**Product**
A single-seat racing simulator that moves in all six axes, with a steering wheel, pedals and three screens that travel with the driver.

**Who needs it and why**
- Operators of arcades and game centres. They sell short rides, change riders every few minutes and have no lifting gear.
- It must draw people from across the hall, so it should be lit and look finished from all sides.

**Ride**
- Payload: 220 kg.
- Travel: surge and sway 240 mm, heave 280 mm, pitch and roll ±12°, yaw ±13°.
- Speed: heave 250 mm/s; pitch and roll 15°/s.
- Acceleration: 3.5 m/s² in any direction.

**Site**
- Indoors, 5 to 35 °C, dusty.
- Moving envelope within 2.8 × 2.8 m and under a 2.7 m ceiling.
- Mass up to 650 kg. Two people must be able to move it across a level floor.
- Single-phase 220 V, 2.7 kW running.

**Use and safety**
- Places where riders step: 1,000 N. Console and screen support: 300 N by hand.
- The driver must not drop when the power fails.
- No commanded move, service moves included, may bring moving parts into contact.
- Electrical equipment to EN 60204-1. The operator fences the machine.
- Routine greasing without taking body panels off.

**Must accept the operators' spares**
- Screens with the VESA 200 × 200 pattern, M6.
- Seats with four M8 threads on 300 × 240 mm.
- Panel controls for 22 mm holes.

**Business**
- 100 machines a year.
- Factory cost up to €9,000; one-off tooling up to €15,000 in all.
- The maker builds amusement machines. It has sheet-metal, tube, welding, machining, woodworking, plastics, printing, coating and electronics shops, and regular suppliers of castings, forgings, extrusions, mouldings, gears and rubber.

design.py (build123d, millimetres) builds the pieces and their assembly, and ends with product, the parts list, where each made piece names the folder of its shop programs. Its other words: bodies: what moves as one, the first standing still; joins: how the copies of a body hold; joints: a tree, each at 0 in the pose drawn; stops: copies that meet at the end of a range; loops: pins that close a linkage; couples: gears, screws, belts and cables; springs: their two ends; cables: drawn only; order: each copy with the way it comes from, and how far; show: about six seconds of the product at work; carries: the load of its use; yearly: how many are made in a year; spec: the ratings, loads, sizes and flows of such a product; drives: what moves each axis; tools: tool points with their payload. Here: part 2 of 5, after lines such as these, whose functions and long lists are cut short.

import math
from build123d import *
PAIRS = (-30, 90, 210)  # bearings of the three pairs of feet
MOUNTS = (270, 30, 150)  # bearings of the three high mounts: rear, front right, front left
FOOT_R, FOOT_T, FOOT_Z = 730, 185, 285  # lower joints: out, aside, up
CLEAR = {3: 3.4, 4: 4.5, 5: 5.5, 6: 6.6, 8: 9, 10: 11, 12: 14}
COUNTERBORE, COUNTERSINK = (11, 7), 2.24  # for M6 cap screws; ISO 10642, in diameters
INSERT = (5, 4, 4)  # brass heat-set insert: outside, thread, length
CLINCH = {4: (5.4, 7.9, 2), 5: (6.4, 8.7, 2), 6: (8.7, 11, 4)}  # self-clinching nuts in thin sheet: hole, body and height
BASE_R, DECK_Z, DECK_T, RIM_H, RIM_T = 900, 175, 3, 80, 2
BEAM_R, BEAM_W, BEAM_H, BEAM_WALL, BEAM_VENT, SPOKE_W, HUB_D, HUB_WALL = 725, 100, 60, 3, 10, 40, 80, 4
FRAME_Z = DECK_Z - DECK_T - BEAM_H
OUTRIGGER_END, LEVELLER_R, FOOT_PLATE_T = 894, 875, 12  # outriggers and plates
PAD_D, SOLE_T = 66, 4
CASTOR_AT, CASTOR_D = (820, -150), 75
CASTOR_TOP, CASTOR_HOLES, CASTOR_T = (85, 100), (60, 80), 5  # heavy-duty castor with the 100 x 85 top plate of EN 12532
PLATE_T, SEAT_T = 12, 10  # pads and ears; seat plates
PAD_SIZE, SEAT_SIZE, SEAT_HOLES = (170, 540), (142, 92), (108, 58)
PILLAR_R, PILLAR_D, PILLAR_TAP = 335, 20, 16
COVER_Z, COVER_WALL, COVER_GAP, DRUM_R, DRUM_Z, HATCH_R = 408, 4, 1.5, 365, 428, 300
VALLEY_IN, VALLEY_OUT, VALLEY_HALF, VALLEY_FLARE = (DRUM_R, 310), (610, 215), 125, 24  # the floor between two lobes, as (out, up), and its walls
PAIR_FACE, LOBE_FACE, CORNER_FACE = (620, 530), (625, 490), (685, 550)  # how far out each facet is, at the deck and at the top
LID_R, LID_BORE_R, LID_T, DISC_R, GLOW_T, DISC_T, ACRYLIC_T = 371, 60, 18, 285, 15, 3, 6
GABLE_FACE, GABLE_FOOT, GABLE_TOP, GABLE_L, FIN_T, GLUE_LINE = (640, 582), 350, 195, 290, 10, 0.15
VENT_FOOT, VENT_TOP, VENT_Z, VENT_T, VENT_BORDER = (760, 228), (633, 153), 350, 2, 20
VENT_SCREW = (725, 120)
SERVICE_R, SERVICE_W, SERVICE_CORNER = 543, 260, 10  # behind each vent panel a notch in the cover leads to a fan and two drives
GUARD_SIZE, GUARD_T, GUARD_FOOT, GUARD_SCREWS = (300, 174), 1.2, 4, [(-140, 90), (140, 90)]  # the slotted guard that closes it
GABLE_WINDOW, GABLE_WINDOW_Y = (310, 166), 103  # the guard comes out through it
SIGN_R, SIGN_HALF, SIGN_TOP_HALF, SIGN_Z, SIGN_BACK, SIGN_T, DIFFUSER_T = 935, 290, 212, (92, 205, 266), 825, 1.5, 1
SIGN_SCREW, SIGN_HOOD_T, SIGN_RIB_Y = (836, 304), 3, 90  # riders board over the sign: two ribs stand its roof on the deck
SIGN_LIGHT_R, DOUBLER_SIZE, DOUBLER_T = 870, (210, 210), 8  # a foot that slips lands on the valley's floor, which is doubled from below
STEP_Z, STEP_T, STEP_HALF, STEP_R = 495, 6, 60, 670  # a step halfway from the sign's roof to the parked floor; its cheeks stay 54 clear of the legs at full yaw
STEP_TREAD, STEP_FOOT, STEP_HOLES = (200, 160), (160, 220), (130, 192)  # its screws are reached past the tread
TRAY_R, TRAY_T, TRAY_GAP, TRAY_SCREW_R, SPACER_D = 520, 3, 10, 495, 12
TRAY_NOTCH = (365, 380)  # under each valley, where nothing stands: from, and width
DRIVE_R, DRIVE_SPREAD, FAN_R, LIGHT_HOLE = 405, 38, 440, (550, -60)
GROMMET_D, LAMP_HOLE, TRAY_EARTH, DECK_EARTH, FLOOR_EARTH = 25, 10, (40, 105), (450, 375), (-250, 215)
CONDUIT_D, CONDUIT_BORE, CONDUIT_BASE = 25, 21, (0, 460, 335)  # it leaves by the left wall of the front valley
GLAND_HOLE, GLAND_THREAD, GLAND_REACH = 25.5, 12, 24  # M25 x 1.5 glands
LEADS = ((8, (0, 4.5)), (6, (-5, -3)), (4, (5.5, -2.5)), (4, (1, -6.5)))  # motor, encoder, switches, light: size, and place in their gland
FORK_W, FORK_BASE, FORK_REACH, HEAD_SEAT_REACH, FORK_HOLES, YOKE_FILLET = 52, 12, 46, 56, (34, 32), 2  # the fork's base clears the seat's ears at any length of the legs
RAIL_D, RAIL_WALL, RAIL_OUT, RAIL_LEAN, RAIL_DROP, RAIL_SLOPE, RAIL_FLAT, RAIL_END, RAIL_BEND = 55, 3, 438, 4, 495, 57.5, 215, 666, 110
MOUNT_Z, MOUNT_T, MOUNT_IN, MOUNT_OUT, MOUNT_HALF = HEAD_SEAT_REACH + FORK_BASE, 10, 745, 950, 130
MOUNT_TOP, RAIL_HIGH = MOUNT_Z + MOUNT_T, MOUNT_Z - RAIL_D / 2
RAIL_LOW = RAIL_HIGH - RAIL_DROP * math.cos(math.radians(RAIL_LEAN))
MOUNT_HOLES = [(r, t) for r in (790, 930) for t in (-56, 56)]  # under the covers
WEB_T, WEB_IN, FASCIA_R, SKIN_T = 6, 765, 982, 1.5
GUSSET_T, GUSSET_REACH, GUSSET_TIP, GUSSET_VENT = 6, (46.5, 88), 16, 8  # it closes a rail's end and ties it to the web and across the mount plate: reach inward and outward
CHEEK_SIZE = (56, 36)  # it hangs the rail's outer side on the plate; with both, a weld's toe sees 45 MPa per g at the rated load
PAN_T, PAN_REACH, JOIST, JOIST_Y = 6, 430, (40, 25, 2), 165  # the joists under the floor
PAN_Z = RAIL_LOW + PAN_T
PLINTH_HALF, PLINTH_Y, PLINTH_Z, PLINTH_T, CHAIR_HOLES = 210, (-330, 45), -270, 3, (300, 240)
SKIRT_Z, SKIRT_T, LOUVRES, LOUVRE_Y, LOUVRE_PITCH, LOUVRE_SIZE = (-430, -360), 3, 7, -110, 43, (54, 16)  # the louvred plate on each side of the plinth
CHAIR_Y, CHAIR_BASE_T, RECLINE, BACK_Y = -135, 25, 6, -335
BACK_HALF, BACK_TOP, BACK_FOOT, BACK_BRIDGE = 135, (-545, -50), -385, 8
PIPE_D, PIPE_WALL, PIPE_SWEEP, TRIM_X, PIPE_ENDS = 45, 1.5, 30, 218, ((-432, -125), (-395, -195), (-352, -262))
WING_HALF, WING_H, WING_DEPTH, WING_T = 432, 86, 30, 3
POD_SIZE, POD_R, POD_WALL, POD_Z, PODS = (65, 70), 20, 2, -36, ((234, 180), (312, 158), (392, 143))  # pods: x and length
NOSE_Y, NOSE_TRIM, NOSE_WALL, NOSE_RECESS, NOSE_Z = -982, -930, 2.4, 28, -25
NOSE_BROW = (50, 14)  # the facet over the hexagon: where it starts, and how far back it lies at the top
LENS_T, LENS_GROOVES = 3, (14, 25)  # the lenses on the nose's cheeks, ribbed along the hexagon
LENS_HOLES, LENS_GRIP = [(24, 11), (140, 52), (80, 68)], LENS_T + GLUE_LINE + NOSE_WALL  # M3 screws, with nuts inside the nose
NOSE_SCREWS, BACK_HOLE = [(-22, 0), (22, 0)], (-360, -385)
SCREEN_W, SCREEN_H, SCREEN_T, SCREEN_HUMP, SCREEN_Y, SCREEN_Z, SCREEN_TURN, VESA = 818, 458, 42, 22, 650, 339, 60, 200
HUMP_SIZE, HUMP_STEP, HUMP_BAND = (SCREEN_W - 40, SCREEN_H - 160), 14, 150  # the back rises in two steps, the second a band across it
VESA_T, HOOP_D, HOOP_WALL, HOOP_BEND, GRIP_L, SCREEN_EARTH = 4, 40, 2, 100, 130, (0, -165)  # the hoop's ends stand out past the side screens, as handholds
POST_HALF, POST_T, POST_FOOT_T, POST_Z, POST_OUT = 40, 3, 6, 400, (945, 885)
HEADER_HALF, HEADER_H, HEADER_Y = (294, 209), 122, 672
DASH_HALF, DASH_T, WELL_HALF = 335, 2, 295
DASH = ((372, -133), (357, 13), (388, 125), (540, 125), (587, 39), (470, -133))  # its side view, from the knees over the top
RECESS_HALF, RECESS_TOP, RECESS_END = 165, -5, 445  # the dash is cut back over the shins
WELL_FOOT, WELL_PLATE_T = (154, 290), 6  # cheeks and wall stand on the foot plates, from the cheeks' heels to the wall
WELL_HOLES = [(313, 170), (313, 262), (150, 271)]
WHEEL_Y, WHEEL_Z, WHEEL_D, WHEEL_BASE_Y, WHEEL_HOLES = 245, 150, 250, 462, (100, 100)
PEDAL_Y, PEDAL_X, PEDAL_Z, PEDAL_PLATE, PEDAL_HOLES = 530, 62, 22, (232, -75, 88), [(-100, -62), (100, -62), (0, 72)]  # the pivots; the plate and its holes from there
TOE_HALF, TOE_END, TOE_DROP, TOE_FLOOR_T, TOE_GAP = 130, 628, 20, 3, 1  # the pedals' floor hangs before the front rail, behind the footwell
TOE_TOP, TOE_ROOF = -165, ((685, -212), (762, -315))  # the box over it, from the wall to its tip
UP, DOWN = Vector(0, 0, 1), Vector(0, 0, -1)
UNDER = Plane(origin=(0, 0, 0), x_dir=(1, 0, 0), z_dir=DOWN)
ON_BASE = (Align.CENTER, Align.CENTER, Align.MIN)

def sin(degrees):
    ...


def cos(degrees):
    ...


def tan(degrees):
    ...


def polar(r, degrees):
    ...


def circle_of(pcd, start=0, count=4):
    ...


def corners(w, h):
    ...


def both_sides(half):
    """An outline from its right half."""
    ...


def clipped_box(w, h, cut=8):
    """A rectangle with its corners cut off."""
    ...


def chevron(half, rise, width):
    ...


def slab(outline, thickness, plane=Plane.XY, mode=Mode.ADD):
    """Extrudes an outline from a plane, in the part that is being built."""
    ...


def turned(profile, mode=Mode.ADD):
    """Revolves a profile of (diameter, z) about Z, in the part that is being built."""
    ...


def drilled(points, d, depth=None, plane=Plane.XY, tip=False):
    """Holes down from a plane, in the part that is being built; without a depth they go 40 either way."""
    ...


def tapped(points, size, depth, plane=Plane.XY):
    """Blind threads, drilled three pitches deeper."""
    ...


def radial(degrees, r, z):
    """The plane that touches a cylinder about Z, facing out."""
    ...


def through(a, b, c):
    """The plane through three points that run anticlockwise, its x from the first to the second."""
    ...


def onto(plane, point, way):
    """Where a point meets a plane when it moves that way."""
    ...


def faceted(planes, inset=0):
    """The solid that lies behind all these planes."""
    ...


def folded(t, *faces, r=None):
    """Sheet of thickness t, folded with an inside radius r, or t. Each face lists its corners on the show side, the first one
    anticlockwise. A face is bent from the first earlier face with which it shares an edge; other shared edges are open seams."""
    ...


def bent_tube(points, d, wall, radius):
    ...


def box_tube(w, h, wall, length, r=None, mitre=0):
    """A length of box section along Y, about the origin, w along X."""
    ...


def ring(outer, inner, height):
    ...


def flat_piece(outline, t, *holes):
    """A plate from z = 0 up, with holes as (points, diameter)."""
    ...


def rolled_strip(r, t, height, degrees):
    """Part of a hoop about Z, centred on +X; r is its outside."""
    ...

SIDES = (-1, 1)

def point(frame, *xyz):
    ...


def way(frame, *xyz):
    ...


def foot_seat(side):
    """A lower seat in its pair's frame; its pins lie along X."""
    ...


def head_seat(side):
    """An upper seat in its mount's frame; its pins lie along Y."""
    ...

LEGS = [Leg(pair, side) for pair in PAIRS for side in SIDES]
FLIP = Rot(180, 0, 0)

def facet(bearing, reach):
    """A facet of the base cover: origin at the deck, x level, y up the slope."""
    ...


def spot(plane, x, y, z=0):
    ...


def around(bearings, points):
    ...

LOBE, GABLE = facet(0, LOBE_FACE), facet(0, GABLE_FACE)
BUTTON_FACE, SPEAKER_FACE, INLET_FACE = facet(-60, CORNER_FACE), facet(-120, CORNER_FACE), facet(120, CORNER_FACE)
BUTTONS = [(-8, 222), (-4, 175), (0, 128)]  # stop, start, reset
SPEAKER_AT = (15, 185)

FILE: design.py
INLET_AT, SWITCH_AT, BREAKER_AT, BREAKER_SIZE = (15, 40), (-30, 222), (0, 128), (60, 100, 60)  # mains inlet, main switch and breaker, all reached from outside
BREAKER_SCREWS = [(0, side * 35) for side in SIDES]
LEAD_HOLES = [(facet(leg.pair + leg.side * 30, CORNER_FACE), (-leg.side * 38, 36)) for leg in LEGS]
SIGN_SCREWS = around(PAIRS, [(SIGN_SCREW[0], side * SIGN_SCREW[1]) for side in SIDES])
VENT_SCREWS = around(MOUNTS, [(VENT_SCREW[0], side * VENT_SCREW[1]) for side in SIDES])
TRAY_SCREWS = [*circle_of(2 * TRAY_SCREW_R, count=6), (0, -25)]
DECK_NUTS = [*TRAY_SCREWS, *VENT_SCREWS, *SIGN_SCREWS]
PILLARS = circle_of(2 * PILLAR_R, 30, 6)
CASTOR_SCREWS = [(CASTOR_AT[0] + x, CASTOR_AT[1] + y) for x, y in corners(*CASTOR_HOLES)]
OUTRIGGER_L = OUTRIGGER_END - BEAM_R - BEAM_W / 2
SPOKE_L = BEAM_R - BEAM_W / 2 - HUB_D / 2
PILLAR_L = DRUM_Z - COVER_WALL - DECK_Z


def make_ring_beam():
    with BuildPart() as beam:
        add(box_tube(BEAM_W, BEAM_H, BEAM_WALL, 2 * BEAM_R * tan(30), mitre=30))
        drilled([(VENT_SCREW[0] - BEAM_R, side * VENT_SCREW[1]) for side in SIDES], BEAM_VENT, 8, Plane.XY.offset(BEAM_H / 2))  # vents, and room for the deck's nuts
    return beam.part


def make_spoke():
    return box_tube(SPOKE_W, BEAM_H, BEAM_WALL, SPOKE_L)


def make_outrigger():
    with BuildPart() as outrigger:
        add(box_tube(SPOKE_W, BEAM_H, BEAM_WALL, OUTRIGGER_L))
        drilled([(0, LEVELLER_R - OUTRIGGER_END + OUTRIGGER_L / 2)], CLEAR[12], 10, Plane.XY.offset(5 - BEAM_H / 2))
    return outrigger.part


def make_hub():
    return ring(HUB_D, HUB_D - 2 * HUB_WALL, BEAM_H)


def make_deck():
    with BuildPart() as deck:
        with BuildSketch():
            Circle(BASE_R - RIM_T)
            with PolarLocations(FAN_R, 3, MOUNTS[1]):
                with GridLocations(14, 1, 7, 1):
                    SlotOverall(100, 8, rotation=90, mode=Mode.SUBTRACT)  # finger guards under the fans
        extrude(amount=DECK_T)
        drilled(DECK_NUTS, CLINCH[5][0])
        drilled([DECK_EARTH], CLINCH[4][0])
        drilled(PILLARS, 8)  # they mark where the pillars are welded
        drilled(around(PAIRS, [LIGHT_HOLE]), GROMMET_D)
    return deck.part


def make_rim():
    return rolled_strip(BASE_R, RIM_T, RIM_H, 120)


def make_rim_light():
    return rolled_strip(BASE_R + 5, 5, 8, 81)


def make_joint_pad():
    holes = [point(Pos(-FOOT_R, 0) * foot_seat(side), x, y) for side in SIDES for x, y in corners(*SEAT_HOLES)]
    return flat_piece(clipped_box(*PAD_SIZE, 25), PLATE_T, ([(p.X, p.Y) for p in holes], 10), (corners(*STEP_HOLES), 8))  # all three are tapped for a step


def make_foot_plate():
    return flat_piece(clipped_box(38, 60), FOOT_PLATE_T, ([(0, 0)], 12))


def make_castor_plate():
    outline = [(740, 35), (740, -200), (862, -200), (893, -60), (893, 35)]
    return flat_piece([(x - LEVELLER_R, y) for x, y in outline], FOOT_PLATE_T, ([(0, 0)], 12), ([(x - LEVELLER_R, y) for x, y in CASTOR_SCREWS], 8))


def make_pillar():
    with BuildPart() as pillar:
        Cylinder(PILLAR_D / 2, PILLAR_L, align=ON_BASE)
        tapped([(0, 0)], 6, PILLAR_TAP, Plane.XY.offset(PILLAR_L))
    return pillar.part


def make_levelling_foot():
    with BuildPart() as foot:
        turned([(0, SOLE_T), (PAD_D, SOLE_T), (PAD_D, 7), (52, 16), (24, 24), (12, 24), (12, 135), (0, 135)])
        slab(circle_of(14 / cos(30), count=6), 7, Plane.XY.offset(24))
    return foot.part


def make_foot_sole():
    with BuildPart() as sole:
        Cylinder(PAD_D / 2, SOLE_T, align=ON_BASE)
    return sole.part


CASTOR_H, CASTOR_TRAIL, CASTOR_W, CASTOR_AXLE = FRAME_Z - FOOT_PLATE_T, 28, 32, 12


def make_castor_fork():  # z = 0 is its top
    axle = CASTOR_D / 2 + 2 - CASTOR_H
    with BuildPart() as fork:
        slab(clipped_box(*CASTOR_TOP), -CASTOR_T)
        turned([(0, -CASTOR_T), (60, -CASTOR_T), (60, -18), (0, -18)])
        for y in (CASTOR_W / 2 + 1, -CASTOR_W / 2 - 1 - CASTOR_T):
            slab([(-17, -14), (-17, -24), (CASTOR_TRAIL - 8, axle - 10), (CASTOR_TRAIL + 10, axle - 6), (CASTOR_TRAIL + 8, axle + 10), (15, -14)], CASTOR_T, Plane.XZ.offset(y))
        with Locations((CASTOR_TRAIL, 0, axle)):
            Cylinder(CASTOR_AXLE / 2, 50, rotation=(90, 0, 0))
        drilled(corners(*CASTOR_HOLES), CLEAR[8], CASTOR_T)
    return fork.part


def make_castor_wheel():
    with BuildPart() as wheel:
        Cylinder(CASTOR_D / 2, CASTOR_W)
        fillet(wheel.edges().filter_by(GeomType.CIRCLE), 6)
        for side in SIDES:
            turned([(20, side * CASTOR_W / 2), (24, side * 11), (46, side * 11), (50, side * CASTOR_W / 2)], Mode.SUBTRACT)
        drilled([(0, 0)], CASTOR_AXLE + 0.1)
    return wheel.part


def valley_planes(bearing):
    """The floor and the two walls of the valley before a pair of legs, facing into the cover."""
    frame = Rot(0, 0, bearing)
    inner, outer = ({side: point(frame, x, side * VALLEY_HALF, z) for side in SIDES} for x, z in (VALLEY_IN, VALLEY_OUT))
    walls = [through(*[inner[side], outer[side], inner[side] + way(frame, 0, side * tan(VALLEY_FLARE), 1)][::-side]) for side in SIDES]
    return [through(inner[1], outer[1], outer[-1]), *walls]


def valley(bearing):
    """What is scooped out of the cover's form before a pair of legs."""
    return faceted([*valley_planes(bearing), radial(bearing + 180, -200, 0)], -COVER_WALL)


VALLEY_WALL = valley_planes(PAIRS[1])[2]
CONDUIT_FACE = Plane(onto(VALLEY_WALL, CONDUIT_BASE, (1, 0, 0)), z_dir=-VALLEY_WALL.z_dir)


def cover_form():
    """The inside of the base cover as a solid: a drum and three lobes. It stands where it does in the base."""
    planes = [*(facet(b, PAIR_FACE) for b in PAIRS), *(facet(b, LOBE_FACE) for b in MOUNTS), *(facet(b, CORNER_FACE) for b in range(0, 360, 60))]
    drum, top, foot = 2 * (DRUM_R - COVER_WALL), DRUM_Z - COVER_WALL, VALLEY_IN[1] - 30
    with BuildPart() as form:
        add(faceted([*planes, Plane.XY.offset(COVER_Z), Plane((0, 0, DECK_Z - 15), z_dir=DOWN)], COVER_WALL))
        add([valley(b) for b in PAIRS], mode=Mode.SUBTRACT)
        fillet([e for e in form.edges() if e.center().Z > DECK_Z], 16)
        turned([(0, foot), (drum + 2 * (top - foot) * tan(3), foot), (drum, top), (0, top)])
        fillet([e for e in form.edges() if (e @ 0.5).Z > top - 1], 10)
        wall = form.faces().filter_by(GeomType.CONE)[0]
        fillet([e for e in wall.edges() if e.geom_type != GeomType.LINE and (e @ 0.5).Z < COVER_Z], 11)
    return form.part


def cover_holes():
    """Each drilled hole of the base cover: the plane that it is square to, its place there and its size."""
    return [*((Plane.XY.offset(DRUM_Z), p, CLEAR[6]) for p in PILLARS), (CONDUIT_FACE, (0, 0), GLAND_HOLE), *((plane, p, GLAND_HOLE) for plane, p in LEAD_HOLES),
            *((BUTTON_FACE, p, 22.5) for p in BUTTONS), (SPEAKER_FACE, SPEAKER_AT, 22.5), *((INLET_FACE, p, 22.5) for p in (INLET_AT, SWITCH_AT, BREAKER_AT)),
            *((INLET_FACE, (BREAKER_AT[0] + x, BREAKER_AT[1] + y), CLEAR[4]) for x, y in BREAKER_SCREWS), *((facet(b, LOBE_FACE), p, INSERT[0]) for b in MOUNTS for p in GUARD_SCREWS)]


def make_base_cover():
    inside = cover_form()
    with BuildPart() as cover:
        add(inside)
        offset(amount=COVER_WALL, kind=Kind.ARC)
        add(inside, mode=Mode.SUBTRACT)
        split(bisect_by=Plane.XY.offset(DECK_Z + COVER_GAP))
        drilled([(0, 0)], 2 * HATCH_R, 10, Plane.XY.offset(DRUM_Z))
        with BuildSketch(Plane.XY.offset(DECK_Z)):
            with PolarLocations(SERVICE_R, len(MOUNTS), MOUNTS[1]):
                RectangleRounded(SERVICE_W / 2, SERVICE_W, SERVICE_CORNER, align=(Align.MIN, Align.CENTER))
        extrude(amount=COVER_Z - DECK_Z, mode=Mode.SUBTRACT)
        for plane, place, d in cover_holes():
            drilled([place], d, COVER_WALL + 4, plane.offset(1))
    return cover.part


def make_valley_doubler():
    return flat_piece(clipped_box(*DOUBLER_SIZE, 12), DOUBLER_T)


def make_service_guard():
    with BuildPart() as guard:
        with BuildSketch():
            with Locations((0, GUARD_FOOT + GUARD_SIZE[1] / 2)):
                RectangleRounded(*GUARD_SIZE, 5)
                with GridLocations(16, 1, 15, 1):
                    SlotOverall(120, 6, rotation=90, mode=Mode.SUBTRACT)
        extrude(amount=GUARD_T)
        drilled(GUARD_SCREWS, CLEAR[4])
    return guard.part


def make_light_ring():
    with BuildPart() as part:
        turned([(2 * HATCH_R, 0), (2 * LID_R + 4, 0), (2 * LID_R + 4, ACRYLIC_T), (2 * HATCH_R, ACRYLIC_T)])
        drilled(PILLARS, CLEAR[6])
    return part.part


def make_lid():
    with BuildPart() as lid:
        turned([(2 * LID_BORE_R, 0), (2 * LID_R, 0), (2 * LID_R, LID_T), (2 * LID_BORE_R, LID_T)])
        drilled(PILLARS, CLEAR[6])
    return lid.part


def make_glow_ring():
    return ring(2 * DISC_R, 2 * LID_BORE_R, GLOW_T)


def make_lid_disc():
    with BuildPart() as disc:
        Cylinder(DISC_R - 4, DISC_T, align=ON_BASE)
    return disc.part


def make_lid_rib():
    return flat_piece(both_sides([(135, 0), (125, 12)]), 10)


def make_gable():
    with BuildPart() as gable:
        with BuildSketch():
            Polygon(*both_sides([(GABLE_FOOT, 3), (GABLE_TOP + 12, GABLE_L - 18), (GABLE_TOP - 15, GABLE_L)]), align=None)
            with Locations((0, GABLE_WINDOW_Y)):
                RectangleRounded(*GABLE_WINDOW, SERVICE_CORNER, mode=Mode.SUBTRACT)
        extrude(amount=ACRYLIC_T)
    return gable.part


def make_cover_fin():  # x out from the centre, y up; it bears on the cover and carries the gable
    reach, cover = lambda plane, z: (onto(plane, (0, 0, z), (1, 0, 0)).X, z), LOBE.offset(GLUE_LINE)
    return flat_piece([reach(cover, 345), reach(GABLE, 345), reach(GABLE, 440), (440, 440), (425, COVER_Z + GLUE_LINE), reach(cover, COVER_Z + GLUE_LINE)], FIN_T)


VENT = through((VENT_FOOT[0], 0, DECK_Z), (VENT_FOOT[0], 1, DECK_Z), (VENT_TOP[0], 0, VENT_Z))
VENT_L = math.hypot(VENT_FOOT[0] - VENT_TOP[0], VENT_Z - DECK_Z)


def vent_outline(inset):
    """The sloping panel's trapezium, less inset all round."""
    taper = (VENT_FOOT[1] - VENT_TOP[1]) / VENT_L
    return both_sides([(VENT_FOOT[1] - taper * y - inset * math.hypot(1, taper), y) for y in (inset, VENT_L - inset)])


PANEL_SCREWS = vent_outline(VENT_BORDER / 2 + 5)


def make_vent_hood():  # it stands where it does on a lobe that points along +X
    (foot, _), (top, brow) = vent_outline(0)[:2]
    front = [VENT.from_local_coords(p) for p in both_sides([(foot - 10, 0), (foot - 4, 12), (top, brow)])]
    gable, heel = GABLE.offset(ACRYLIC_T + 2), VENT_SCREW[0] - 14
    roof = [front[2], onto(gable, front[2], (-1, -0.1, 0.25)), onto(gable, front[3], (-1, 0.1, 0.25)), front[3]]
    cheeks = [[low, onto(gable, low, (-1, side * 0.2, 0)), onto(gable, high, (-1, side * 0.2, 0)), high] for side, low, high in ((1, front[1], front[2]), (-1, front[4], front[3]))]
    with BuildPart() as hood:
        add(folded(VENT_T, front, [front[5], front[0], (heel, foot - 50, DECK_Z), (heel, 50 - foot, DECK_Z)], roof, *cheeks))
        slab(vent_outline(VENT_BORDER + 4), -3, VENT, Mode.SUBTRACT)
        drilled(PANEL_SCREWS, CLINCH[4][0], 3, VENT)
        drilled([(VENT_SCREW[0], side * VENT_SCREW[1]) for side in SIDES], CLEAR[5], 3, Plane.XY.offset(DECK_Z + 3))
    return hood.part


def make_vent_panel():
    taper = (VENT_FOOT[1] - VENT_TOP[1]) / VENT_L
    holes = [(x, y) for y in range(36, 186, 16) for x in range(-198, 199, 18) if abs(x) < VENT_FOOT[1] - taper * y - 34]
    with BuildPart() as panel:
        with BuildSketch():
            Polygon(*vent_outline(5), align=None)
            with Locations(*holes):
                Rectangle(10, 8, mode=Mode.SUBTRACT)
        extrude(amount=1)
        drilled(PANEL_SCREWS, CLEAR[4])
    return panel.part


def make_vent_frame():
    with BuildPart() as frame:
        slab(vent_outline(3), 3)
        slab(vent_outline(VENT_BORDER + 4), 3, mode=Mode.SUBTRACT)
        drilled(PANEL_SCREWS, CLEAR[4])
    return frame.part


def sign_outline(inset):
    low, knee, top = SIGN_Z
    return both_sides([(SIGN_HALF - inset, low + inset), (SIGN_HALF - inset, knee - inset / 2), (SIGN_TOP_HALF - inset / 3, top - inset)])


def make_sign_face():  # the signs stand where they do on a pair that points along +X
    border, front = [Vector(*p) for p in sign_outline(23)], Plane.YZ.offset(SIGN_BACK)
    blank = rolled_strip(SIGN_R, SIGN_T, SIGN_Z[2], 40)
    with BuildPart() as seen:
        add(blank)
        slab(sign_outline(0), 200, front, Mode.INTERSECT)
        with BuildSketch(front):  # the lit border, with a bridge at each corner
            for a, b in zip(border, border[1:] + border[:1]):
                SlotCenterPoint((a + b) / 2, b - (b - a).normalized() * 7, 6)
        extrude(amount=200, mode=Mode.SUBTRACT)
    with BuildPart() as face:  # its edges square to the sheet
        thicken(max(seen.faces().filter_by(GeomType.CYLINDER), key=lambda f: f.center().X), amount=-SIGN_T)
    return face.part


def make_sign_diffuser():
    return rolled_strip(SIGN_R - SIGN_T, DIFFUSER_T, 140, 28)

def make_sign_hood():
    right = [(SIGN_SCREW[1] + 14, DECK_Z + SIGN_HOOD_T), (SIGN_HALF, DECK_Z + SIGN_HOOD_T), (SIGN_HALF, SIGN_Z[1]), (SIGN_TOP_HALF, SIGN_Z[2])]
    inside = SIGN_R - SIGN_T
    front = lambda y, z: (math.sqrt(inside ** 2 - y ** 2) - 0.5, y, z)
    band = lambda a, b: [(SIGN_BACK, *a), front(*a), front(*b), (SIGN_BACK, *b)]
    roof = band((-SIGN_TOP_HALF, SIGN_Z[2]), right[3])
    faces = [[*roof[:2], *((SIGN_R, side * (SIGN_TOP_HALF - 30), SIGN_Z[2]) for side in SIDES), *roof[2:]]]
    for side in SIDES:
        line = [(side * y, z) for y, z in right]
        faces += [band(line[3], line[2]), band(line[2], line[1]), band(line[1], line[0])]
    with BuildPart() as hood:
        add(folded(SIGN_HOOD_T, *faces))
        Cylinder(inside, SIGN_Z[2] + 1, align=ON_BASE, mode=Mode.INTERSECT)
        drilled([(SIGN_SCREW[0], side * SIGN_SCREW[1]) for side in SIDES], CLEAR[5], SIGN_HOOD_T, Plane.XY.offset(DECK_Z + SIGN_HOOD_T))
    return hood.part


def make_sign_rib():  # x out from the centre, y up; it bridges the light bar
    back, front, toe, top = SIGN_BACK + 2, SIGN_R - 10, BASE_R - 8, SIGN_Z[2] - SIGN_HOOD_T
    bridge = [(SIGN_LIGHT_R + x, DECK_Z + z) for x, z in ((-14, 0), (-14, 12), (14, 12), (14, 0))]
    return flat_piece([(back, DECK_Z), *bridge, (toe, DECK_Z), (front, SIGN_Z[1]), (front, top), (back, top)], SIGN_HOOD_T)


def make_step_foot():
    return flat_piece(clipped_box(*STEP_FOOT), STEP_T, (corners(*STEP_HOLES), CLEAR[8]))


def make_step_cheek():  # x out from the centre, y up; it leans in toward the cradle
    low, high, foot, tread = DECK_Z + PLATE_T + STEP_T, STEP_Z - STEP_T, STEP_FOOT[0] / 2 - 5, STEP_TREAD[0] / 2 - 5
    return flat_piece([(FOOT_R - foot, low), (FOOT_R + foot, low), (STEP_R + tread, high), (STEP_R - tread, high)], STEP_T)


def make_step_tread():
    return flat_piece(clipped_box(*STEP_TREAD), STEP_T)


def make_button(head, height, body):  # for a 22 mm panel hole; z = 0 is the panel's face
    with BuildPart() as button:
        turned([(0, -body), (20, -body), (20, -14), (22, -14), (22, 0), (29, 0), (29, 5), (18, 6), (18, height - 9), (head, height - 8), (head, height - 3), (head - 8, height), (0, height)])
    return button.part


def make_main_switch():  # for a 22 mm panel hole; a padlock goes through its handle
    with BuildPart() as switch:
        turned([(0, -45), (20, -45), (20, -14), (22, -14), (22, 0), (46, 0), (44, 8), (0, 8)])
        slab(clipped_box(10, 40, 3), 24)
        drilled([(10, 16)], 7, plane=Plane.YZ)
    return switch.part


def make_breaker():  # in its box, screwed from behind; the lever lies under a flap
    with BuildPart() as box:
        slab(clipped_box(*BREAKER_SIZE[:2], 4), BREAKER_SIZE[2] - 8)
        slab(clipped_box(44, 56, 3), BREAKER_SIZE[2])
        drilled(BREAKER_SCREWS, 4, 8, UNDER)
    return box.part


def make_speaker_dome():
    with BuildPart() as dome:
        with BuildSketch(Plane.XZ):
            with BuildLine():
                Polyline((0, 46), (0, -16), (11, -16), (11, 0), (15, 0), (15, 0.5), (52, 0.5))
                RadiusArc((52, 0.5), (0, 46), -53)
            make_face()
        revolve(axis=Axis.Z)
    return dome.part


def make_grommet(hole, wall):
    with BuildPart() as grommet:
        turned([(hole - 4, -wall - 2), (hole + 1.4, -wall - 2), (hole + 1.4, -wall), (hole, -wall), (hole, 0), (hole + 6, 0), (hole + 4, 3), (hole - 4, 3)])
    return grommet.part


def make_straight_gland():  # for conduit, M25 x 1.5; z = 0 is the panel's face
    with BuildPart() as gland:
        slab(circle_of(33 / cos(30), count=6), 6)
        turned([(0, -GLAND_THREAD), (25, -GLAND_THREAD), (25, 4), (CONDUIT_D + 6, 4), (CONDUIT_D + 6, GLAND_REACH + 18), (0, GLAND_REACH + 18)])
        drilled([(0, 0)], CONDUIT_D + 0.2, 18, Plane.XY.offset(GLAND_REACH + 18))
        drilled([(0, 0)], CONDUIT_BORE)
    return gland.part


def make_lead_gland():  # its slit insert grips each of a leg's leads; z = 0 is the panel's face
    with BuildPart() as gland:
        slab(circle_of(29 / cos(30), count=6), 5)
        turned([(0, -GLAND_THREAD), (25, -GLAND_THREAD), (25, 7), (28, 7), (28, GLAND_REACH - 4), (21, GLAND_REACH), (0, GLAND_REACH)])
        for d, place in LEADS:
            drilled([place], d)
    return gland.part


def make_cable_clip():  # z = 0 is its sticky face; the cables run along Y
    with BuildPart() as clip:
        slab(clipped_box(40, 30, 3), 2)
        slab(both_sides([(11, 2), (11, 16), (6, 21)]), 10, Plane.XZ.offset(-5))
        drilled([(0, 11)], 17, plane=Plane.XZ)
    return clip.part


def make_earth_lug():
    with BuildPart() as lug:
        turned([(4.3, 0), (9, 0), (9, 1), (4.3, 1)])
        slab([(3, -2.5), (18, -2.5), (18, 2.5), (3, 2.5)], 1)
        with Locations((14, 0, 2.5)):
            Cylinder(2.4, 8, rotation=(0, 90, 0))
    return lug.part


# ======== Electrics on the tray
DRIVE_SIZE, COMPUTER_SIZE, FILTER_SIZE, AMPLIFIER_SIZE, RESISTOR_SIZE = (150, 50, 160), (280, 190, 130), (90, 50, 45), (110, 70, 35), (140, 40, 20)
DRIVE_SOCKETS = {"motor": (1, 105, 0), "encoder": (1, 75, 0), "limits": (1, 45, 0), "resistor": (-1, 20, 0), "mains": (-1, 50, -12), "earth": (-1, 50, 12), "safety in": (-1, 85, -12),
                 "safety out": (-1, 85, 12), "CAN in": (-1, 115, -12), "CAN out": (-1, 115, 12), "logic in": (-1, 145, -12), "logic out": (-1, 145, 12)}  # end, z and y
DRIVES = [Rot(0, 0, leg.pair + leg.side * DRIVE_SPREAD) * Pos(DRIVE_R, 0) for leg in LEGS]
RESISTOR_AT = (415, 83)  # each drive's lies between it and the fan
RESISTORS = [Rot(0, 0, leg.pair + leg.side * 60) * Pos(RESISTOR_AT[0], -leg.side * RESISTOR_AT[1]) for leg in LEGS]
COMPUTER, FILTER, AMPLIFIER = Pos(0, -165), Pos(-185, 185), Pos(190, 175)
FANS = [Rot(0, 0, b) * Pos(FAN_R, 0) for b in MOUNTS]
DIN_RAILS, DIN_H, BREAKER_MODULE = [(Pos(0, 40), 420), (Pos(-220, -115) * Rot(0, 0, -90), 250)], 7.5, (18, 75)  # the second rail carries what lies behind the contactor
DIN_UNITS = {"Branch breaker-1": (0, -133, *BREAKER_MODULE), "Contactor-1": (0, -90, 45, 85), "Safety relay-1": (0, -45, 23, 110), "Terminal block-1": (0, 5, 60, 45),
             "Supply 24 V-1": (0, 75, 63, 115), "Supply 12 V-1": (0, 135, 40, 115), "Distribution block-1": (1, -66, 72, 50), "Wheel breaker-1": (1, -19, *BREAKER_MODULE),
             **{f"Drive breaker-{k + 1}": (1, k * (BREAKER_MODULE[0] + 1), *BREAKER_MODULE) for k in range(6)}}  # rail, place on it, width, height
BOARD, BOARD_SIZE, BOARD_T, BOARD_HOLES, BOARD_LIFT = Pos(0, 200), (160, 100), 1.6, [*corners(150, 90), (10, -45), (0, 19)], 9
LEG_SOCKETS = [(-55 + 22 * k, 43) for k in range(6)]
BOARD_SOCKETS = {"supply": (-60, -42), "relay": (-35, -43), "drives": (-8, -43), "computer": (61, -39)}
KEYED_SOCKET = [(-9, -6), (9, -6), (9, 3), (6, 6), (-9, 6)]


def feet_of(frame, size):
    return [frame * Pos(side * (size[0] / 2 + 8), 0) for side in SIDES]


UNIT_SCREWS = [place for frame, size in [*((d, DRIVE_SIZE) for d in DRIVES), (COMPUTER, COMPUTER_SIZE), (FILTER, FILTER_SIZE), (AMPLIFIER, AMPLIFIER_SIZE), *((r, RESISTOR_SIZE) for r in RESISTORS)]
               for place in feet_of(frame, size)]
FAN_SCREWS = [fan * Pos(side * 52.5, side * 52.5) for fan in FANS for side in SIDES]
DIN_SCREWS = [rail * Pos(side * (length / 2 - 12), 0) for rail, length in DIN_RAILS for side in SIDES]
STANDOFFS = [BOARD * Pos(x, y) for x, y in BOARD_HOLES]


def make_tray():
    flat = lambda places: [(p.position.X, p.position.Y) for p in places]
    with BuildPart() as tray:
        with BuildSketch():
            Circle(TRAY_R)
            with PolarLocations(TRAY_NOTCH[0], len(PAIRS), PAIRS[0]):
                RectangleRounded(TRAY_R, TRAY_NOTCH[1], 30, align=(Align.MIN, Align.CENTER), mode=Mode.SUBTRACT)
        extrude(amount=TRAY_T)
        drilled(PILLARS, PILLAR_D + 14)
        drilled(flat(FANS), 112)
        drilled(TRAY_SCREWS, CLEAR[5])
        drilled([*flat([*UNIT_SCREWS, *FAN_SCREWS, *DIN_SCREWS]), TRAY_EARTH], 4)
        drilled(flat(STANDOFFS), 4.2)
    return tray.part


def make_tray_spacer():
    return ring(SPACER_D, CLEAR[5], TRAY_GAP)


def make_unit(size, ribs=0, sockets=()):
    """A cased unit with a lug at each end, cooling grooves on top, and keyed sockets as (end, z, y)."""
    length, width, height = size
    with BuildPart() as unit:
        Box(length, width, height, align=ON_BASE)
        Box(length + 32, 24, 2, align=ON_BASE)
        if ribs:
            with Locations((0, 0, height)):
                with GridLocations(length / (ribs + 1), 1, ribs, 1):
                    Box(4, width - 12, 6, mode=Mode.SUBTRACT)
        for end, z, y in sockets:
            slab(KEYED_SOCKET, 3, Plane(spot(radial(90 - 90 * end, length / 2, z), end * y, 0)))
        drilled([(side * (length / 2 + 8), 0) for side in SIDES], CLEAR[4])
    return unit.part


def make_fan():
    with BuildPart() as fan:
        slab(clipped_box(120, 120, 5), 25)
        turned([(44, 0), (114, 0), (114, 25), (44, 25)], Mode.SUBTRACT)
        with Locations((0, 0, 12)):
            with PolarLocations(39, 7):
                Box(40, 26, 1.5, rotation=(35, 0, 0))
        drilled(corners(105, 105), CLEAR[4])
    return fan.part


def make_din_rail(length):  # EN 60715, 35 x 7.5
    with BuildPart() as rail:
        slab(both_sides([(13.5, 0), (13.5, DIN_H - 1), (17.5, DIN_H - 1), (17.5, DIN_H), (12.5, DIN_H), (12.5, 1)]), length, Plane.YZ.offset(-length / 2))
        drilled([(side * (length / 2 - 12), 0) for side in SIDES], CLEAR[4])
    return rail.part


def make_din_unit(width, height):  # z = 0 is the top of the rail
    with BuildPart() as unit:
        slab(both_sides([(17.5, 0), (17.5, -1), (16.9, -1), (17.7, -4), (43, -4), (43, height * 0.65), (23, height * 0.65), (23, height)]), width, Plane.YZ.offset(-width / 2))
    return unit.part


def make_motion_board():
    return flat_piece(corners(*BOARD_SIZE)[:2] + corners(*BOARD_SIZE)[:1:-1], BOARD_T, (BOARD_HOLES, 3.2))


# ======== Cradle; pieces that lie askew stand where they do in the cockpit, or on a mount that points along +X
RAIL_KNEE = RAIL_FLAT + RAIL_DROP / tan(RAIL_SLOPE)
RAIL_PATH = [(0, -RAIL_END, 0), (0, -RAIL_KNEE, 0), (0, -RAIL_FLAT, -RAIL_DROP), (0, RAIL_FLAT, -RAIL_DROP), (0, RAIL_KNEE, 0), (0, RAIL_END, 0)]
HEAD_SCREWS = [head_seat(side) * Pos(x, y, MOUNT_TOP) for side in SIDES for x, y in corners(*FORK_HOLES)]
CHAIR_SCREWS = [(x, CHAIR_Y + y) for x, y in corners(*CHAIR_HOLES)]
PEDAL_SCREWS = [(x, PEDAL_Y + y) for x, y in PEDAL_HOLES]
PAN_EDGE = RAIL_OUT - RAIL_DROP * sin(RAIL_LEAN) - RAIL_D / 2
RAIL_Y, TOE_Z = PAN_EDGE + RAIL_D / 2, RAIL_LOW - RAIL_D / 2 - TOE_DROP
WING_Y, WING_TOP = -WEB_IN, RAIL_HIGH - RAIL_D / 2
NOSE_FLOOR = NOSE_Y + NOSE_RECESS + NOSE_WALL
LAMP_HOLES = [(side * x, POD_Z) for side in SIDES for x, _ in PODS]
WELL_SCREWS = [(side * x, y) for side in SIDES for x, y in WELL_HOLES]


def make_cradle_rail():
    return bent_tube(RAIL_PATH, RAIL_D, RAIL_WALL, RAIL_BEND)


def make_rail_gusset():  # round the rail's axis, x toward the web and y up
    (inward, outward), top, low = GUSSET_REACH, RAIL_D / 2, -RAIL_D / 2 - 2
    return flat_piece([(low, low), (inward, low), (inward, top), (-outward, top), (-outward, top - GUSSET_TIP)], GUSSET_T, ([(0, 0)], GUSSET_VENT))


def make_rail_cheek():
    return flat_piece(both_sides([(CHEEK_SIZE[0] / 2, -CHEEK_SIZE[1]), (CHEEK_SIZE[0] / 2, 0)]), GUSSET_T)


def make_mount_plate():
    with BuildPart() as plate:
        slab([(y, x) for x, y in both_sides([(100, MOUNT_IN), (MOUNT_HALF, MOUNT_IN + 70), (MOUNT_HALF, MOUNT_OUT)])], MOUNT_T)
        with Locations(*[(p.position.X, p.position.Y, MOUNT_T) for p in HEAD_SCREWS]):
            CounterSinkHole(CLEAR[8] / 2, COUNTERSINK * 8 / 2, counter_sink_angle=90)
        drilled(MOUNT_HOLES, 8)
    return plate.part


def make_front_web():
    out = FASCIA_R - 6
    return flat_piece([(MOUNT_IN, MOUNT_Z), (MOUNT_IN, -62), (out, -96), (out, MOUNT_Z)], WEB_T)


def make_rear_web():
    out = -NOSE_FLOOR - WEB_T
    return flat_piece([(WEB_IN, MOUNT_Z), (WEB_IN, -70), (out, -70), (out, MOUNT_Z)], WEB_T)


def make_nose_bracket():
    return flat_piece(clipped_box(70, 60), WEB_T, (NOSE_SCREWS, 4))


def make_floor_pan():
    half = (PAN_REACH - PAN_EDGE * cos(60)) / sin(60)
    return flat_piece(around(PAIRS, [(PAN_EDGE, -half), (PAN_EDGE, half)]), PAN_T,
                      (WELL_SCREWS, 6), (CHAIR_SCREWS, 24), ([FLOOR_EARTH], 4))


def make_toe_floor():  # a tray for the pedals; its sides are cut round the front rail, and its back stands under it
    half, riser, (tip_y, tip_z) = TOE_HALF - DASH_T - TOE_GAP - TOE_FLOOR_T, RAIL_Y + TOE_FLOOR_T / 2, TOE_ROOF[-1]
    floor = [(x, y, TOE_Z) for x, y in both_sides([(half, riser), (half, TOE_END)])]
    back = [floor[0], floor[3], *((side * (half - 2 * TOE_FLOOR_T), riser, TOE_Z + TOE_DROP) for side in SIDES)]
    slope = [floor[1], floor[2], *((side * half, tip_y - 2 * TOE_FLOOR_T, tip_z - TOE_GAP) for side in SIDES)]
    sides = [[(x, y, z) for y, z in ((riser, TOE_Z), (TOE_END, TOE_Z), (TOE_END, TOE_Z + TOE_DROP), (RAIL_Y + 40, RAIL_LOW + 24), (riser, RAIL_LOW + 24))] for x in (-half, half)]
    with BuildPart() as tray:
        add(folded(TOE_FLOOR_T, floor, back, slope, *sides))
        drilled([(RAIL_Y, RAIL_LOW)], RAIL_D, 2 * TOE_HALF, Plane.YZ.offset(TOE_HALF))
        drilled(PEDAL_SCREWS, CLINCH[6][0], TOE_FLOOR_T, Plane.XY.offset(TOE_Z))
    return tray.part


def make_joist():
    return box_tube(*JOIST, 2 * JOIST_Y * tan(60), mitre=60)


def tray_faces(face, depth, skip=()):
    """A face and a flap on each of its edges."""
    face = [Vector(p) for p in face]
    return [face, *([a, a + depth, b + depth, b] for k, (a, b) in enumerate(zip(face, face[1:] + face[:1])) if k not in skip)]


def make_plinth():
    top = [(x, y, PLINTH_Z) for x, y in both_sides([(PLINTH_HALF, PLINTH_Y[0]), (PLINTH_HALF, PLINTH_Y[1])])]
    with BuildPart() as plinth:
        add(folded(PLINTH_T, *tray_faces(top, UP * (PAN_Z - PLINTH_Z))))
        drilled(CHAIR_SCREWS, CLEAR[8], 5, Plane.XY.offset(PLINTH_Z))
    return plinth.part


def make_plinth_skirt():  # x forward, y up
    with BuildPart() as skirt:
        with BuildSketch():
            Polygon(*[(PLINTH_Y[i] + (4, -4)[i], SKIRT_Z[j]) for i, j in ((0, 0), (1, 0), (1, 1), (0, 1))], align=None)
            with Locations((LOUVRE_Y, sum(SKIRT_Z) / 2)):
                with GridLocations(LOUVRE_PITCH, 1, LOUVRES, 1):
                    SlotOverall(*LOUVRE_SIZE, rotation=90, mode=Mode.SUBTRACT)
        extrude(amount=SKIRT_T)
    return skirt.part


BACK = through((0, BACK_FOOT, PAN_Z), (1, BACK_FOOT, PAN_Z), (0, *BACK_TOP))


def make_back_panel():
    foot, top = BACK.origin.Z, BACK_TOP[1]
    face = [(-BACK_HALF, BACK_FOOT, foot), (BACK_HALF, BACK_FOOT, foot), (BACK_HALF, *BACK_TOP), (-BACK_HALF, *BACK_TOP)]
    sides = [[(x, BACK_FOOT, foot), (x, PLINTH_Y[0], foot), (x, PLINTH_Y[0], PLINTH_Z), (x, -385, -150), (x, -385, top), (x, *BACK_TOP)] for x in (-BACK_HALF, BACK_HALF)]
    with BuildPart() as panel:
        add(folded(SKIN_T, face, *sides, [face[2], (BACK_HALF, -385, top), (-BACK_HALF, -385, top), face[3]]))
        for k in range(5):
            for side in SIDES:
                slab([(side * (x + BACK_BRIDGE / 2), y + 162 + 52 * k) for x, y in chevron(68, 34, 12)[:4]], -3, BACK, Mode.SUBTRACT)
        drilled([BACK_HOLE], LAMP_HOLE, 3, Plane.YZ.offset(BACK_HALF))
    return panel.part


def make_back_diffuser():
    return flat_piece(both_sides([(95, 95), (95, 385)]), 3)


PIPE_RUN = TRIM_X - BACK_HALF


def make_side_pipe():  # along Z, both ends cut alike
    with BuildPart() as pipe:
        turned([(PIPE_D - 2 * PIPE_WALL, -100), (PIPE_D, -100), (PIPE_D, 100), (PIPE_D - 2 * PIPE_WALL, 100)])
        for end in SIDES:
            split(bisect_by=Plane((0, 0, end * PIPE_RUN / 2 / cos(PIPE_SWEEP)), z_dir=Vector(-sin(PIPE_SWEEP), 0, cos(PIPE_SWEEP)) * end), keep=Keep.BOTTOM)
    return pipe.part


def make_side_trim():
    return flat_piece([(-505, -86), (-372, -86), (-352, -177), (-268, -263), (-335, -346), (-405, -346), (-385, -275), (-445, -185)], 5)


def make_wing():
    face = [(x, WING_Y, z) for x, z in both_sides([(WING_HALF, WING_TOP - WING_H), (WING_HALF, WING_TOP)])]
    with BuildPart() as wing:
        add(folded(WING_T, *tray_faces(face, Vector(0, WING_DEPTH, 0))))
        drilled(LAMP_HOLES, LAMP_HOLE, 2 * WING_T, Plane.XZ.offset(-WING_Y))  # for the lamps' wires
    return wing.part


def make_inner_pod():
    return box_tube(*POD_SIZE, POD_WALL, PODS[0][1], POD_R)


def make_middle_pod():
    return box_tube(*POD_SIZE, POD_WALL, PODS[1][1], POD_R)


def make_outer_pod():
    return box_tube(*POD_SIZE, POD_WALL, PODS[2][1], POD_R)


def make_pod_lens():
    with BuildPart() as lens:
        with BuildSketch():
            RectangleRounded(POD_SIZE[0] - 2 * (POD_WALL + GLUE_LINE), POD_SIZE[1] - 2 * (POD_WALL + GLUE_LINE), POD_R - POD_WALL)
            RectangleRounded(30, 38, 9, mode=Mode.SUBTRACT)
        extrude(amount=10)
    return lens.part


def make_pod_lamp():
    with BuildPart() as lamp:
        with BuildSketch():
            RectangleRounded(42, 48, 12)
        extrude(amount=-12)
        with BuildSketch():
            RectangleRounded(26, 34, 8)
        extrude(amount=5)
    return lamp.part


NOSE_RIM = both_sides([(70, -112), (172, -82), (196, 13), (166, 84)])
NOSE_HEXAGON = both_sides([(53, -96), (99, -12), (48, 42)])
NOSE_CHEEKS = [((104, NOSE_Y, -10), (166, NOSE_Y + 24, 84), (30, NOSE_Y, 84)), ((68, NOSE_Y, -112), (172, NOSE_Y + 32, -82), (118, NOSE_Y, -12))]


def nose_form():
    """The inside of the cowl's nose as a solid: a faceted shield with a six-sided recess."""
    def walls(outline, y, lean):
        ends = [(Vector(a[0], y, a[1]), Vector(b[0], y, b[1])) for a, b in zip(outline, outline[1:] + outline[:1])]
        return [through(b, a, a + Vector(0, 1, 0) + Vector(0, 1, 0).cross(b - a).normalized() * tan(lean)) for a, b in ends]

    planes = [through(*[(side * x, y, z) for x, y, z in cheek][::side]) for cheek in NOSE_CHEEKS for side in SIDES]
    brow = through((0, NOSE_Y, NOSE_BROW[0]), (1, NOSE_Y, NOSE_BROW[0]), (0, NOSE_Y + NOSE_BROW[1], NOSE_RIM[3][1]))
    shield = faceted([Plane.XZ.offset(-NOSE_Y), *planes, brow, *walls(NOSE_RIM, NOSE_TRIM, 4), Plane((0, NOSE_TRIM + 12, 0), z_dir=(0, 1, 0))], NOSE_WALL)
    recess = faceted([*walls(NOSE_HEXAGON, NOSE_Y, -38), Plane((0, NOSE_Y + NOSE_RECESS, 0), z_dir=(0, 1, 0)), Plane.XZ.offset(10 - NOSE_Y)], -NOSE_WALL)
    with BuildPart() as form:
        add(shield)
        add(recess, mode=Mode.SUBTRACT)
        fillet([e for e in form.edges() if e.center().Y < NOSE_TRIM], 3)
    return form.part


def lens_frame(side):
    """Lays a lens on a lower cheek of the nose."""
    low, outer, high = (Vector(side * x, y, z) for x, y, z in NOSE_CHEEKS[1])
    return spot(through(low, high, outer), 0, 0, GLUE_LINE if side < 0 else -GLUE_LINE - LENS_T)


LENS_SCREWS = [lens_frame(side) * (Pos(x, y, LENS_T) if side < 0 else Pos(x, y) * FLIP) for side in SIDES for x, y in LENS_HOLES]


def make_cowl_nose():
    inside = nose_form()
    with BuildPart() as nose:
        add(inside)
        offset(amount=NOSE_WALL, kind=Kind.ARC)
        add(inside, mode=Mode.SUBTRACT)
        split(bisect_by=Plane.XZ.offset(-NOSE_TRIM))
        drilled([(x, NOSE_Z + z) for x, z in NOSE_SCREWS], CLEAR[4], plane=Plane.XZ.offset(-NOSE_FLOOR))
        for screw in LENS_SCREWS:
            drilled([(0, 0)], CLEAR[3], 2 * LENS_GRIP, Plane(screw))
    return nose.part


def make_nose_lens():  # x up the cheek's inner edge, y outward
    with BuildPart() as lens:
        with BuildSketch():
            Polygon((6, 4), (110, 4), (158, 56), (76, 80), align=None)
            with Locations(*[(58 + 0.9 * y, y) for y in LENS_GROOVES]):
                SlotOverall(86, 4, mode=Mode.SUBTRACT)
        extrude(amount=LENS_T)
        drilled(LENS_HOLES, CLEAR[3])
    return lens.part


def make_cowl_hood():
    z, rear = MOUNT_TOP + SKIN_T, NOSE_TRIM + 0.5
    faces = [[(x, y, z) for x, y in both_sides([(150, rear), (125, -740)])]]
    for side in SIDES:
        a, b, brow, hem = (side * 150, rear, z), (side * 125, -740, z), (side * 176, -705, 58), (side * 196, rear, 16)
        shoulder = onto(through(a, b, brow), (side * 174, rear, z), DOWN)
        faces += [[a, b, brow, shoulder], [shoulder, brow, onto(through(shoulder, brow, hem), (0, -700, 16), (1, 0, 0)), hem]]
    with BuildPart() as hood:
        add(folded(SKIN_T, *faces))
        drilled([(t, -r) for r, t in HOOD_SCREWS], CLEAR[8], 3, Plane.XY.offset(z))
    return hood.part


HOOD_SCREWS = MOUNT_HOLES[:2]


def make_mount_cover():
    z, half = MOUNT_TOP + SKIN_T, MOUNT_HALF + 10
    top = [(MOUNT_IN - 5, -half, z), (FASCIA_R, -half, z), (FASCIA_R, half, z), (MOUNT_IN - 5, half, z)]
    skirts = [[a, b, (b[0], b[1], 20), (a[0] + 4, a[1], 8)] for a, b in ((top[0], top[1]), (top[3], top[2]))]
    fascia = [top[1], skirts[0][2], (FASCIA_R, 35 - half, -98), (FASCIA_R, half - 35, -98), skirts[1][2], top[2]]
    with BuildPart() as cover:
        add(folded(SKIN_T, top, *skirts, fascia))
        drilled(MOUNT_HOLES, CLEAR[8], 3, Plane.XY.offset(z))
    return cover.part


# ======== Screens; a screen's frame has its origin in the middle of the glass, with -Y toward the driver
SCREENS = [Pos(0, SCREEN_Y, SCREEN_Z), *(Pos(side * (SCREEN_W / 2 + 1), SCREEN_Y, SCREEN_Z) * Rot(0, 0, -side * SCREEN_TURN) * Pos(side * (SCREEN_W / 2 + 1), 0) for side in SIDES)]
SCREEN_BACK = SCREEN_T + SCREEN_HUMP
HOOP_OUT = SCREEN_BACK + VESA_T + HOOP_D / 2
HOOP_CORNER = (SCREEN_W / 2 + 1 + HOOP_OUT * tan(SCREEN_TURN / 2), SCREEN_Y + HOOP_OUT, SCREEN_Z)
HOOP_END = point(SCREENS[2], SCREEN_W / 2 + GRIP_L, HOOP_OUT)
HOOP_PATH = [(-HOOP_END.X, HOOP_END.Y, SCREEN_Z), (-HOOP_CORNER[0], *HOOP_CORNER[1:]), HOOP_CORNER, (HOOP_END.X, HOOP_END.Y, SCREEN_Z)]
POST_IN = HOOP_END.dot(Vector(*polar(1, MOUNTS[1]))) + HOOP_D / 2
POST_FOOT_Z = MOUNT_TOP + SKIN_T
HEADER_Z = SCREEN_Z + SCREEN_H / 2 + 1


def make_screen():
    with BuildPart() as screen:
        slab(both_sides([(SCREEN_W / 2, -SCREEN_H / 2), (SCREEN_W / 2, SCREEN_H / 2)]), -SCREEN_T, Plane.XZ)
        slab(both_sides([(SCREEN_W / 2 - 7, 9 - SCREEN_H / 2), (SCREEN_W / 2 - 7, SCREEN_H / 2 - 7)]), -3, Plane.XZ, Mode.SUBTRACT)
        for size, height in ((HUMP_SIZE, HUMP_STEP), ((HUMP_SIZE[0], HUMP_BAND), SCREEN_HUMP), ((VESA + 60, VESA + 60), SCREEN_HUMP)):
            slab(clipped_box(*size), -height, Plane.XZ.offset(-SCREEN_T))
        drilled(corners(VESA, VESA), 6, 12, Plane.XZ.offset(12 - SCREEN_BACK))  # VESA 200
    return screen.part


def make_screen_panel():
    return flat_piece(both_sides([(SCREEN_W / 2 - 7, 9 - SCREEN_H / 2), (SCREEN_W / 2 - 7, SCREEN_H / 2 - 7)]), 2)


def make_screen_hoop():
    return bent_tube(HOOP_PATH, HOOP_D, HOOP_WALL, HOOP_BEND)


def make_tube_plug():
    with BuildPart() as plug:
        turned([(0, 4), (HOOP_D - 4, 4), (HOOP_D, 2), (HOOP_D, 0), (HOOP_D - 3.4, 0), (HOOP_D - 3.4, -12), (HOOP_D - 6, -14), (HOOP_D - 10, -14), (HOOP_D - 10, 0), (0, 0)])
    return plug.part


def make_side_screen_plate():
    return flat_piece(clipped_box(VESA + 40, VESA + 40, 12), VESA_T, (corners(VESA, VESA), CLEAR[6]))


def make_centre_screen_plate():
    half = VESA / 2 + 20
    outline = both_sides([(20, SCREEN_EARTH[1] - 15), (half, -half), (half, half), (60, HEADER_Z - SCREEN_Z + 80)])
    return flat_piece(outline, VESA_T, (corners(VESA, VESA), CLEAR[6]), ([SCREEN_EARTH], 4))


POST_BASE = POST_FOOT_Z + POST_FOOT_T
POST_BACK = through((POST_OUT[0], 0, POST_BASE + 0.6), (POST_OUT[0], 1, POST_BASE + 0.6), (POST_OUT[1], 0, POST_Z))


def make_post_cheek():  # x out from the centre, y up
    return flat_piece([(POST_OUT[0], POST_BASE), (POST_OUT[1], POST_Z), (POST_IN, POST_Z + 12), (POST_IN, 180), (POST_IN + 45, 130), (POST_IN + 25, POST_BASE)], POST_T)


def make_post_back():
    half = POST_HALF - POST_T
    return flat_piece(both_sides([(half, 0), (half, math.hypot(POST_OUT[0] - POST_OUT[1], POST_Z - POST_BASE - 0.6))]), POST_T)


def make_post_foot():
    middle = (MOUNT_HOLES[0][0] + MOUNT_HOLES[-1][0]) / 2
    return flat_piece([(x + middle, y) for x, y in clipped_box(180, 140)], POST_FOOT_T, (MOUNT_HOLES, CLEAR[8]))


def header_outline():
    return both_sides([(HEADER_HALF[0], HEADER_Z), (HEADER_HALF[1], HEADER_Z + HEADER_H)])


def make_header_box():
    y = SCREEN_Y + SCREEN_BACK
    with BuildPart() as box:
        add(folded(SKIN_T, *tray_faces([(x, y, z) for x, z in header_outline()][::-1], Vector(0, HEADER_Y - y, 0), skip=(3,))))
    return box.part


def make_header_face():
    return flat_piece(header_outline(), 3)


def make_header_panel():
    return flat_piece(both_sides([(HEADER_HALF[0] - 62, HEADER_Z + 16), (HEADER_HALF[0] - 46, HEADER_Z + 38), (HEADER_HALF[1] - 10, HEADER_Z + HEADER_H - 10)]), 3)


# ======== Console
def dash_plane(k):
    """The face between two corners of the dash: origin in the middle of its first edge."""
    return through((0, *DASH[k]), (1, *DASH[k]), (0, *DASH[(k + 1) % 6]))


KNEE, PANEL, BROW, PROW, KEEL = (dash_plane(k) for k in (0, 1, 3, 4, 5))
DASH_BUTTONS, READER_AT, READER_HOLES = [(160, 58), (-200, 58)], (270, 58), 84  # start and stop; the card reader
BUTTON_PLATE, BUTTON_PLATE_T, BUTTON_PLATE_HOLES = (92, 106), 3, (74, 88)
READER_SIZE, READER_PLATE, READER_PLATE_T = (46, READER_HOLES + 16), (120, 110), 2
RECESS_LINE = [(RECESS_END, DASH[0][1] + DASH_T), tuple(onto(KNEE.offset(-DASH_T), (0, 0, RECESS_TOP), (0, 1, 0)))[1:]]
RECESS = through((0, *RECESS_LINE[0]), (1, *RECESS_LINE[0]), (0, *RECESS_LINE[1]))  # the recess's roof, facing the driver
SPEAKERS, SPEAKER_PCD = [(side * 80, 76) for side in SIDES], 116  # in that roof; the key reaches the wheel's rear screws through their holes
WHEEL_SCREWS = [(x, WHEEL_BASE_Y + y) for x, y in corners(*WHEEL_HOLES)]
KEY_AT = (425, -12)
PLATE_SCREWS = [(DASH_BUTTONS[0][0] + x, DASH_BUTTONS[0][1] + y) for x, y in corners(*BUTTON_PLATE_HOLES)]
SCREEN_HOLES, SCREEN_HOLE_D = [(side * 60, 49) for side in SIDES], 32  # for the screens' mains and video leads with their plugs
DASH_HATCH_Y, DASH_HATCH, DASH_GLAND, KEEL_HOLE = 104, (400, 130), (-270, 104), (-187, 55)
HATCH_SCREWS = [(x, DASH_HATCH_Y + y) for x, y in corners(DASH_HATCH[0] + 20, DASH_HATCH[1] - 20)]
JUNCTION_SIZE, DOCK_SIZE, DASH_UNIT_X, DASH_UNIT_Y = (120, 70, 55), (120, 70, 22), 268, 48  # they stand on the dash's keel, left and right
DASH_UNIT_HOLES, ENTRY_PITCH = [(side * 35, 0) for side in SIDES], 15
DASH_UNIT_SCREWS = [(side * DASH_UNIT_X + x, DASH_UNIT_Y) for side in SIDES for x, _ in DASH_UNIT_HOLES]
WELL_LEADS_X, WELL_EARTH, CONDUIT_CLIP = -200, (-250, 260), (664, -350)
READER_SCREWS = [(READER_AT[0], READER_AT[1] + side * READER_HOLES / 2) for side in SIDES]
SPEAKER_SCREWS = [(x + side * SPEAKER_PCD / 2, y) for x, y in SPEAKERS for side in SIDES]
WELL_WALL = [(WELL_FOOT[1], PAN_Z + WELL_PLATE_T), (DASH[5][0] - 4, DASH[0][1] - 1)]
WELL = through((0, *WELL_WALL[0]), (1, *WELL_WALL[0]), (0, *WELL_WALL[1]))  # the footwell's wall, facing the driver


def dash_band(first, last):
    """The dash's faces from one corner to another, set back at both ends for a corner weld."""
    x = Vector(DASH_HALF - DASH_T, 0)
    line = [Vector(0, *DASH[k % 6]) for k in range(first, last + 1)]
    for k, end, near in ((first, 0, 1), (last, -1, -2)):
        angle = dash_plane((k - 1) % 6).z_dir.get_angle(dash_plane(k % 6).z_dir)
        line[end] += (line[near] - line[end]).normalized() * DASH_T * tan(angle / 2)
    return folded(DASH_T, *[[a - x, a + x, b + x, b - x] for a, b in zip(line, line[1:])])

def recess_notch(face, end):
    """Cuts a face of the dash back from its lower rear corner to the recess's roof, in the part that is being built."""
    first, last = (face.to_local_coords(Vector(0, *p)).Y for p in (DASH[0], end))
    slab(both_sides([(RECESS_HALF, first), (RECESS_HALF, last)]), -DASH_T, face, Mode.SUBTRACT)


def make_dash_top():
    with BuildPart() as dash:
        add(dash_band(0, 3))
        drilled(DASH_BUTTONS, 22.5, 4, PANEL)
        drilled([READER_AT], 16, 4, PANEL)
        drilled([*READER_SCREWS, *PLATE_SCREWS], CLINCH[4][0], 4, PANEL)
        recess_notch(KNEE, RECESS_LINE[1])
        drilled(WHEEL_SCREWS, CLEAR[6], 4, Plane.XY.offset(DASH[2][1]))
        drilled([(0, WHEEL_BASE_Y)], 20, 4, Plane.XY.offset(DASH[2][1]))
    return dash.part


def make_dash_front():
    with BuildPart() as dash:
        add(dash_band(3, 6))
        with BuildSketch(PROW):
            with Locations((0, DASH_HATCH_Y)):
                RectangleRounded(*DASH_HATCH, 15)
        extrude(amount=-DASH_T, mode=Mode.SUBTRACT)
        drilled(HATCH_SCREWS, CLINCH[4][0], 4, PROW)
        drilled([DASH_GLAND], GLAND_HOLE, 4, PROW)
        drilled(SCREEN_HOLES, SCREEN_HOLE_D, 4, BROW)
        drilled([KEEL_HOLE], GROMMET_D, 4, KEEL)
        drilled(DASH_UNIT_SCREWS, CLEAR[4], 4, KEEL)
        recess_notch(KEEL, RECESS_LINE[0])
    return dash.part
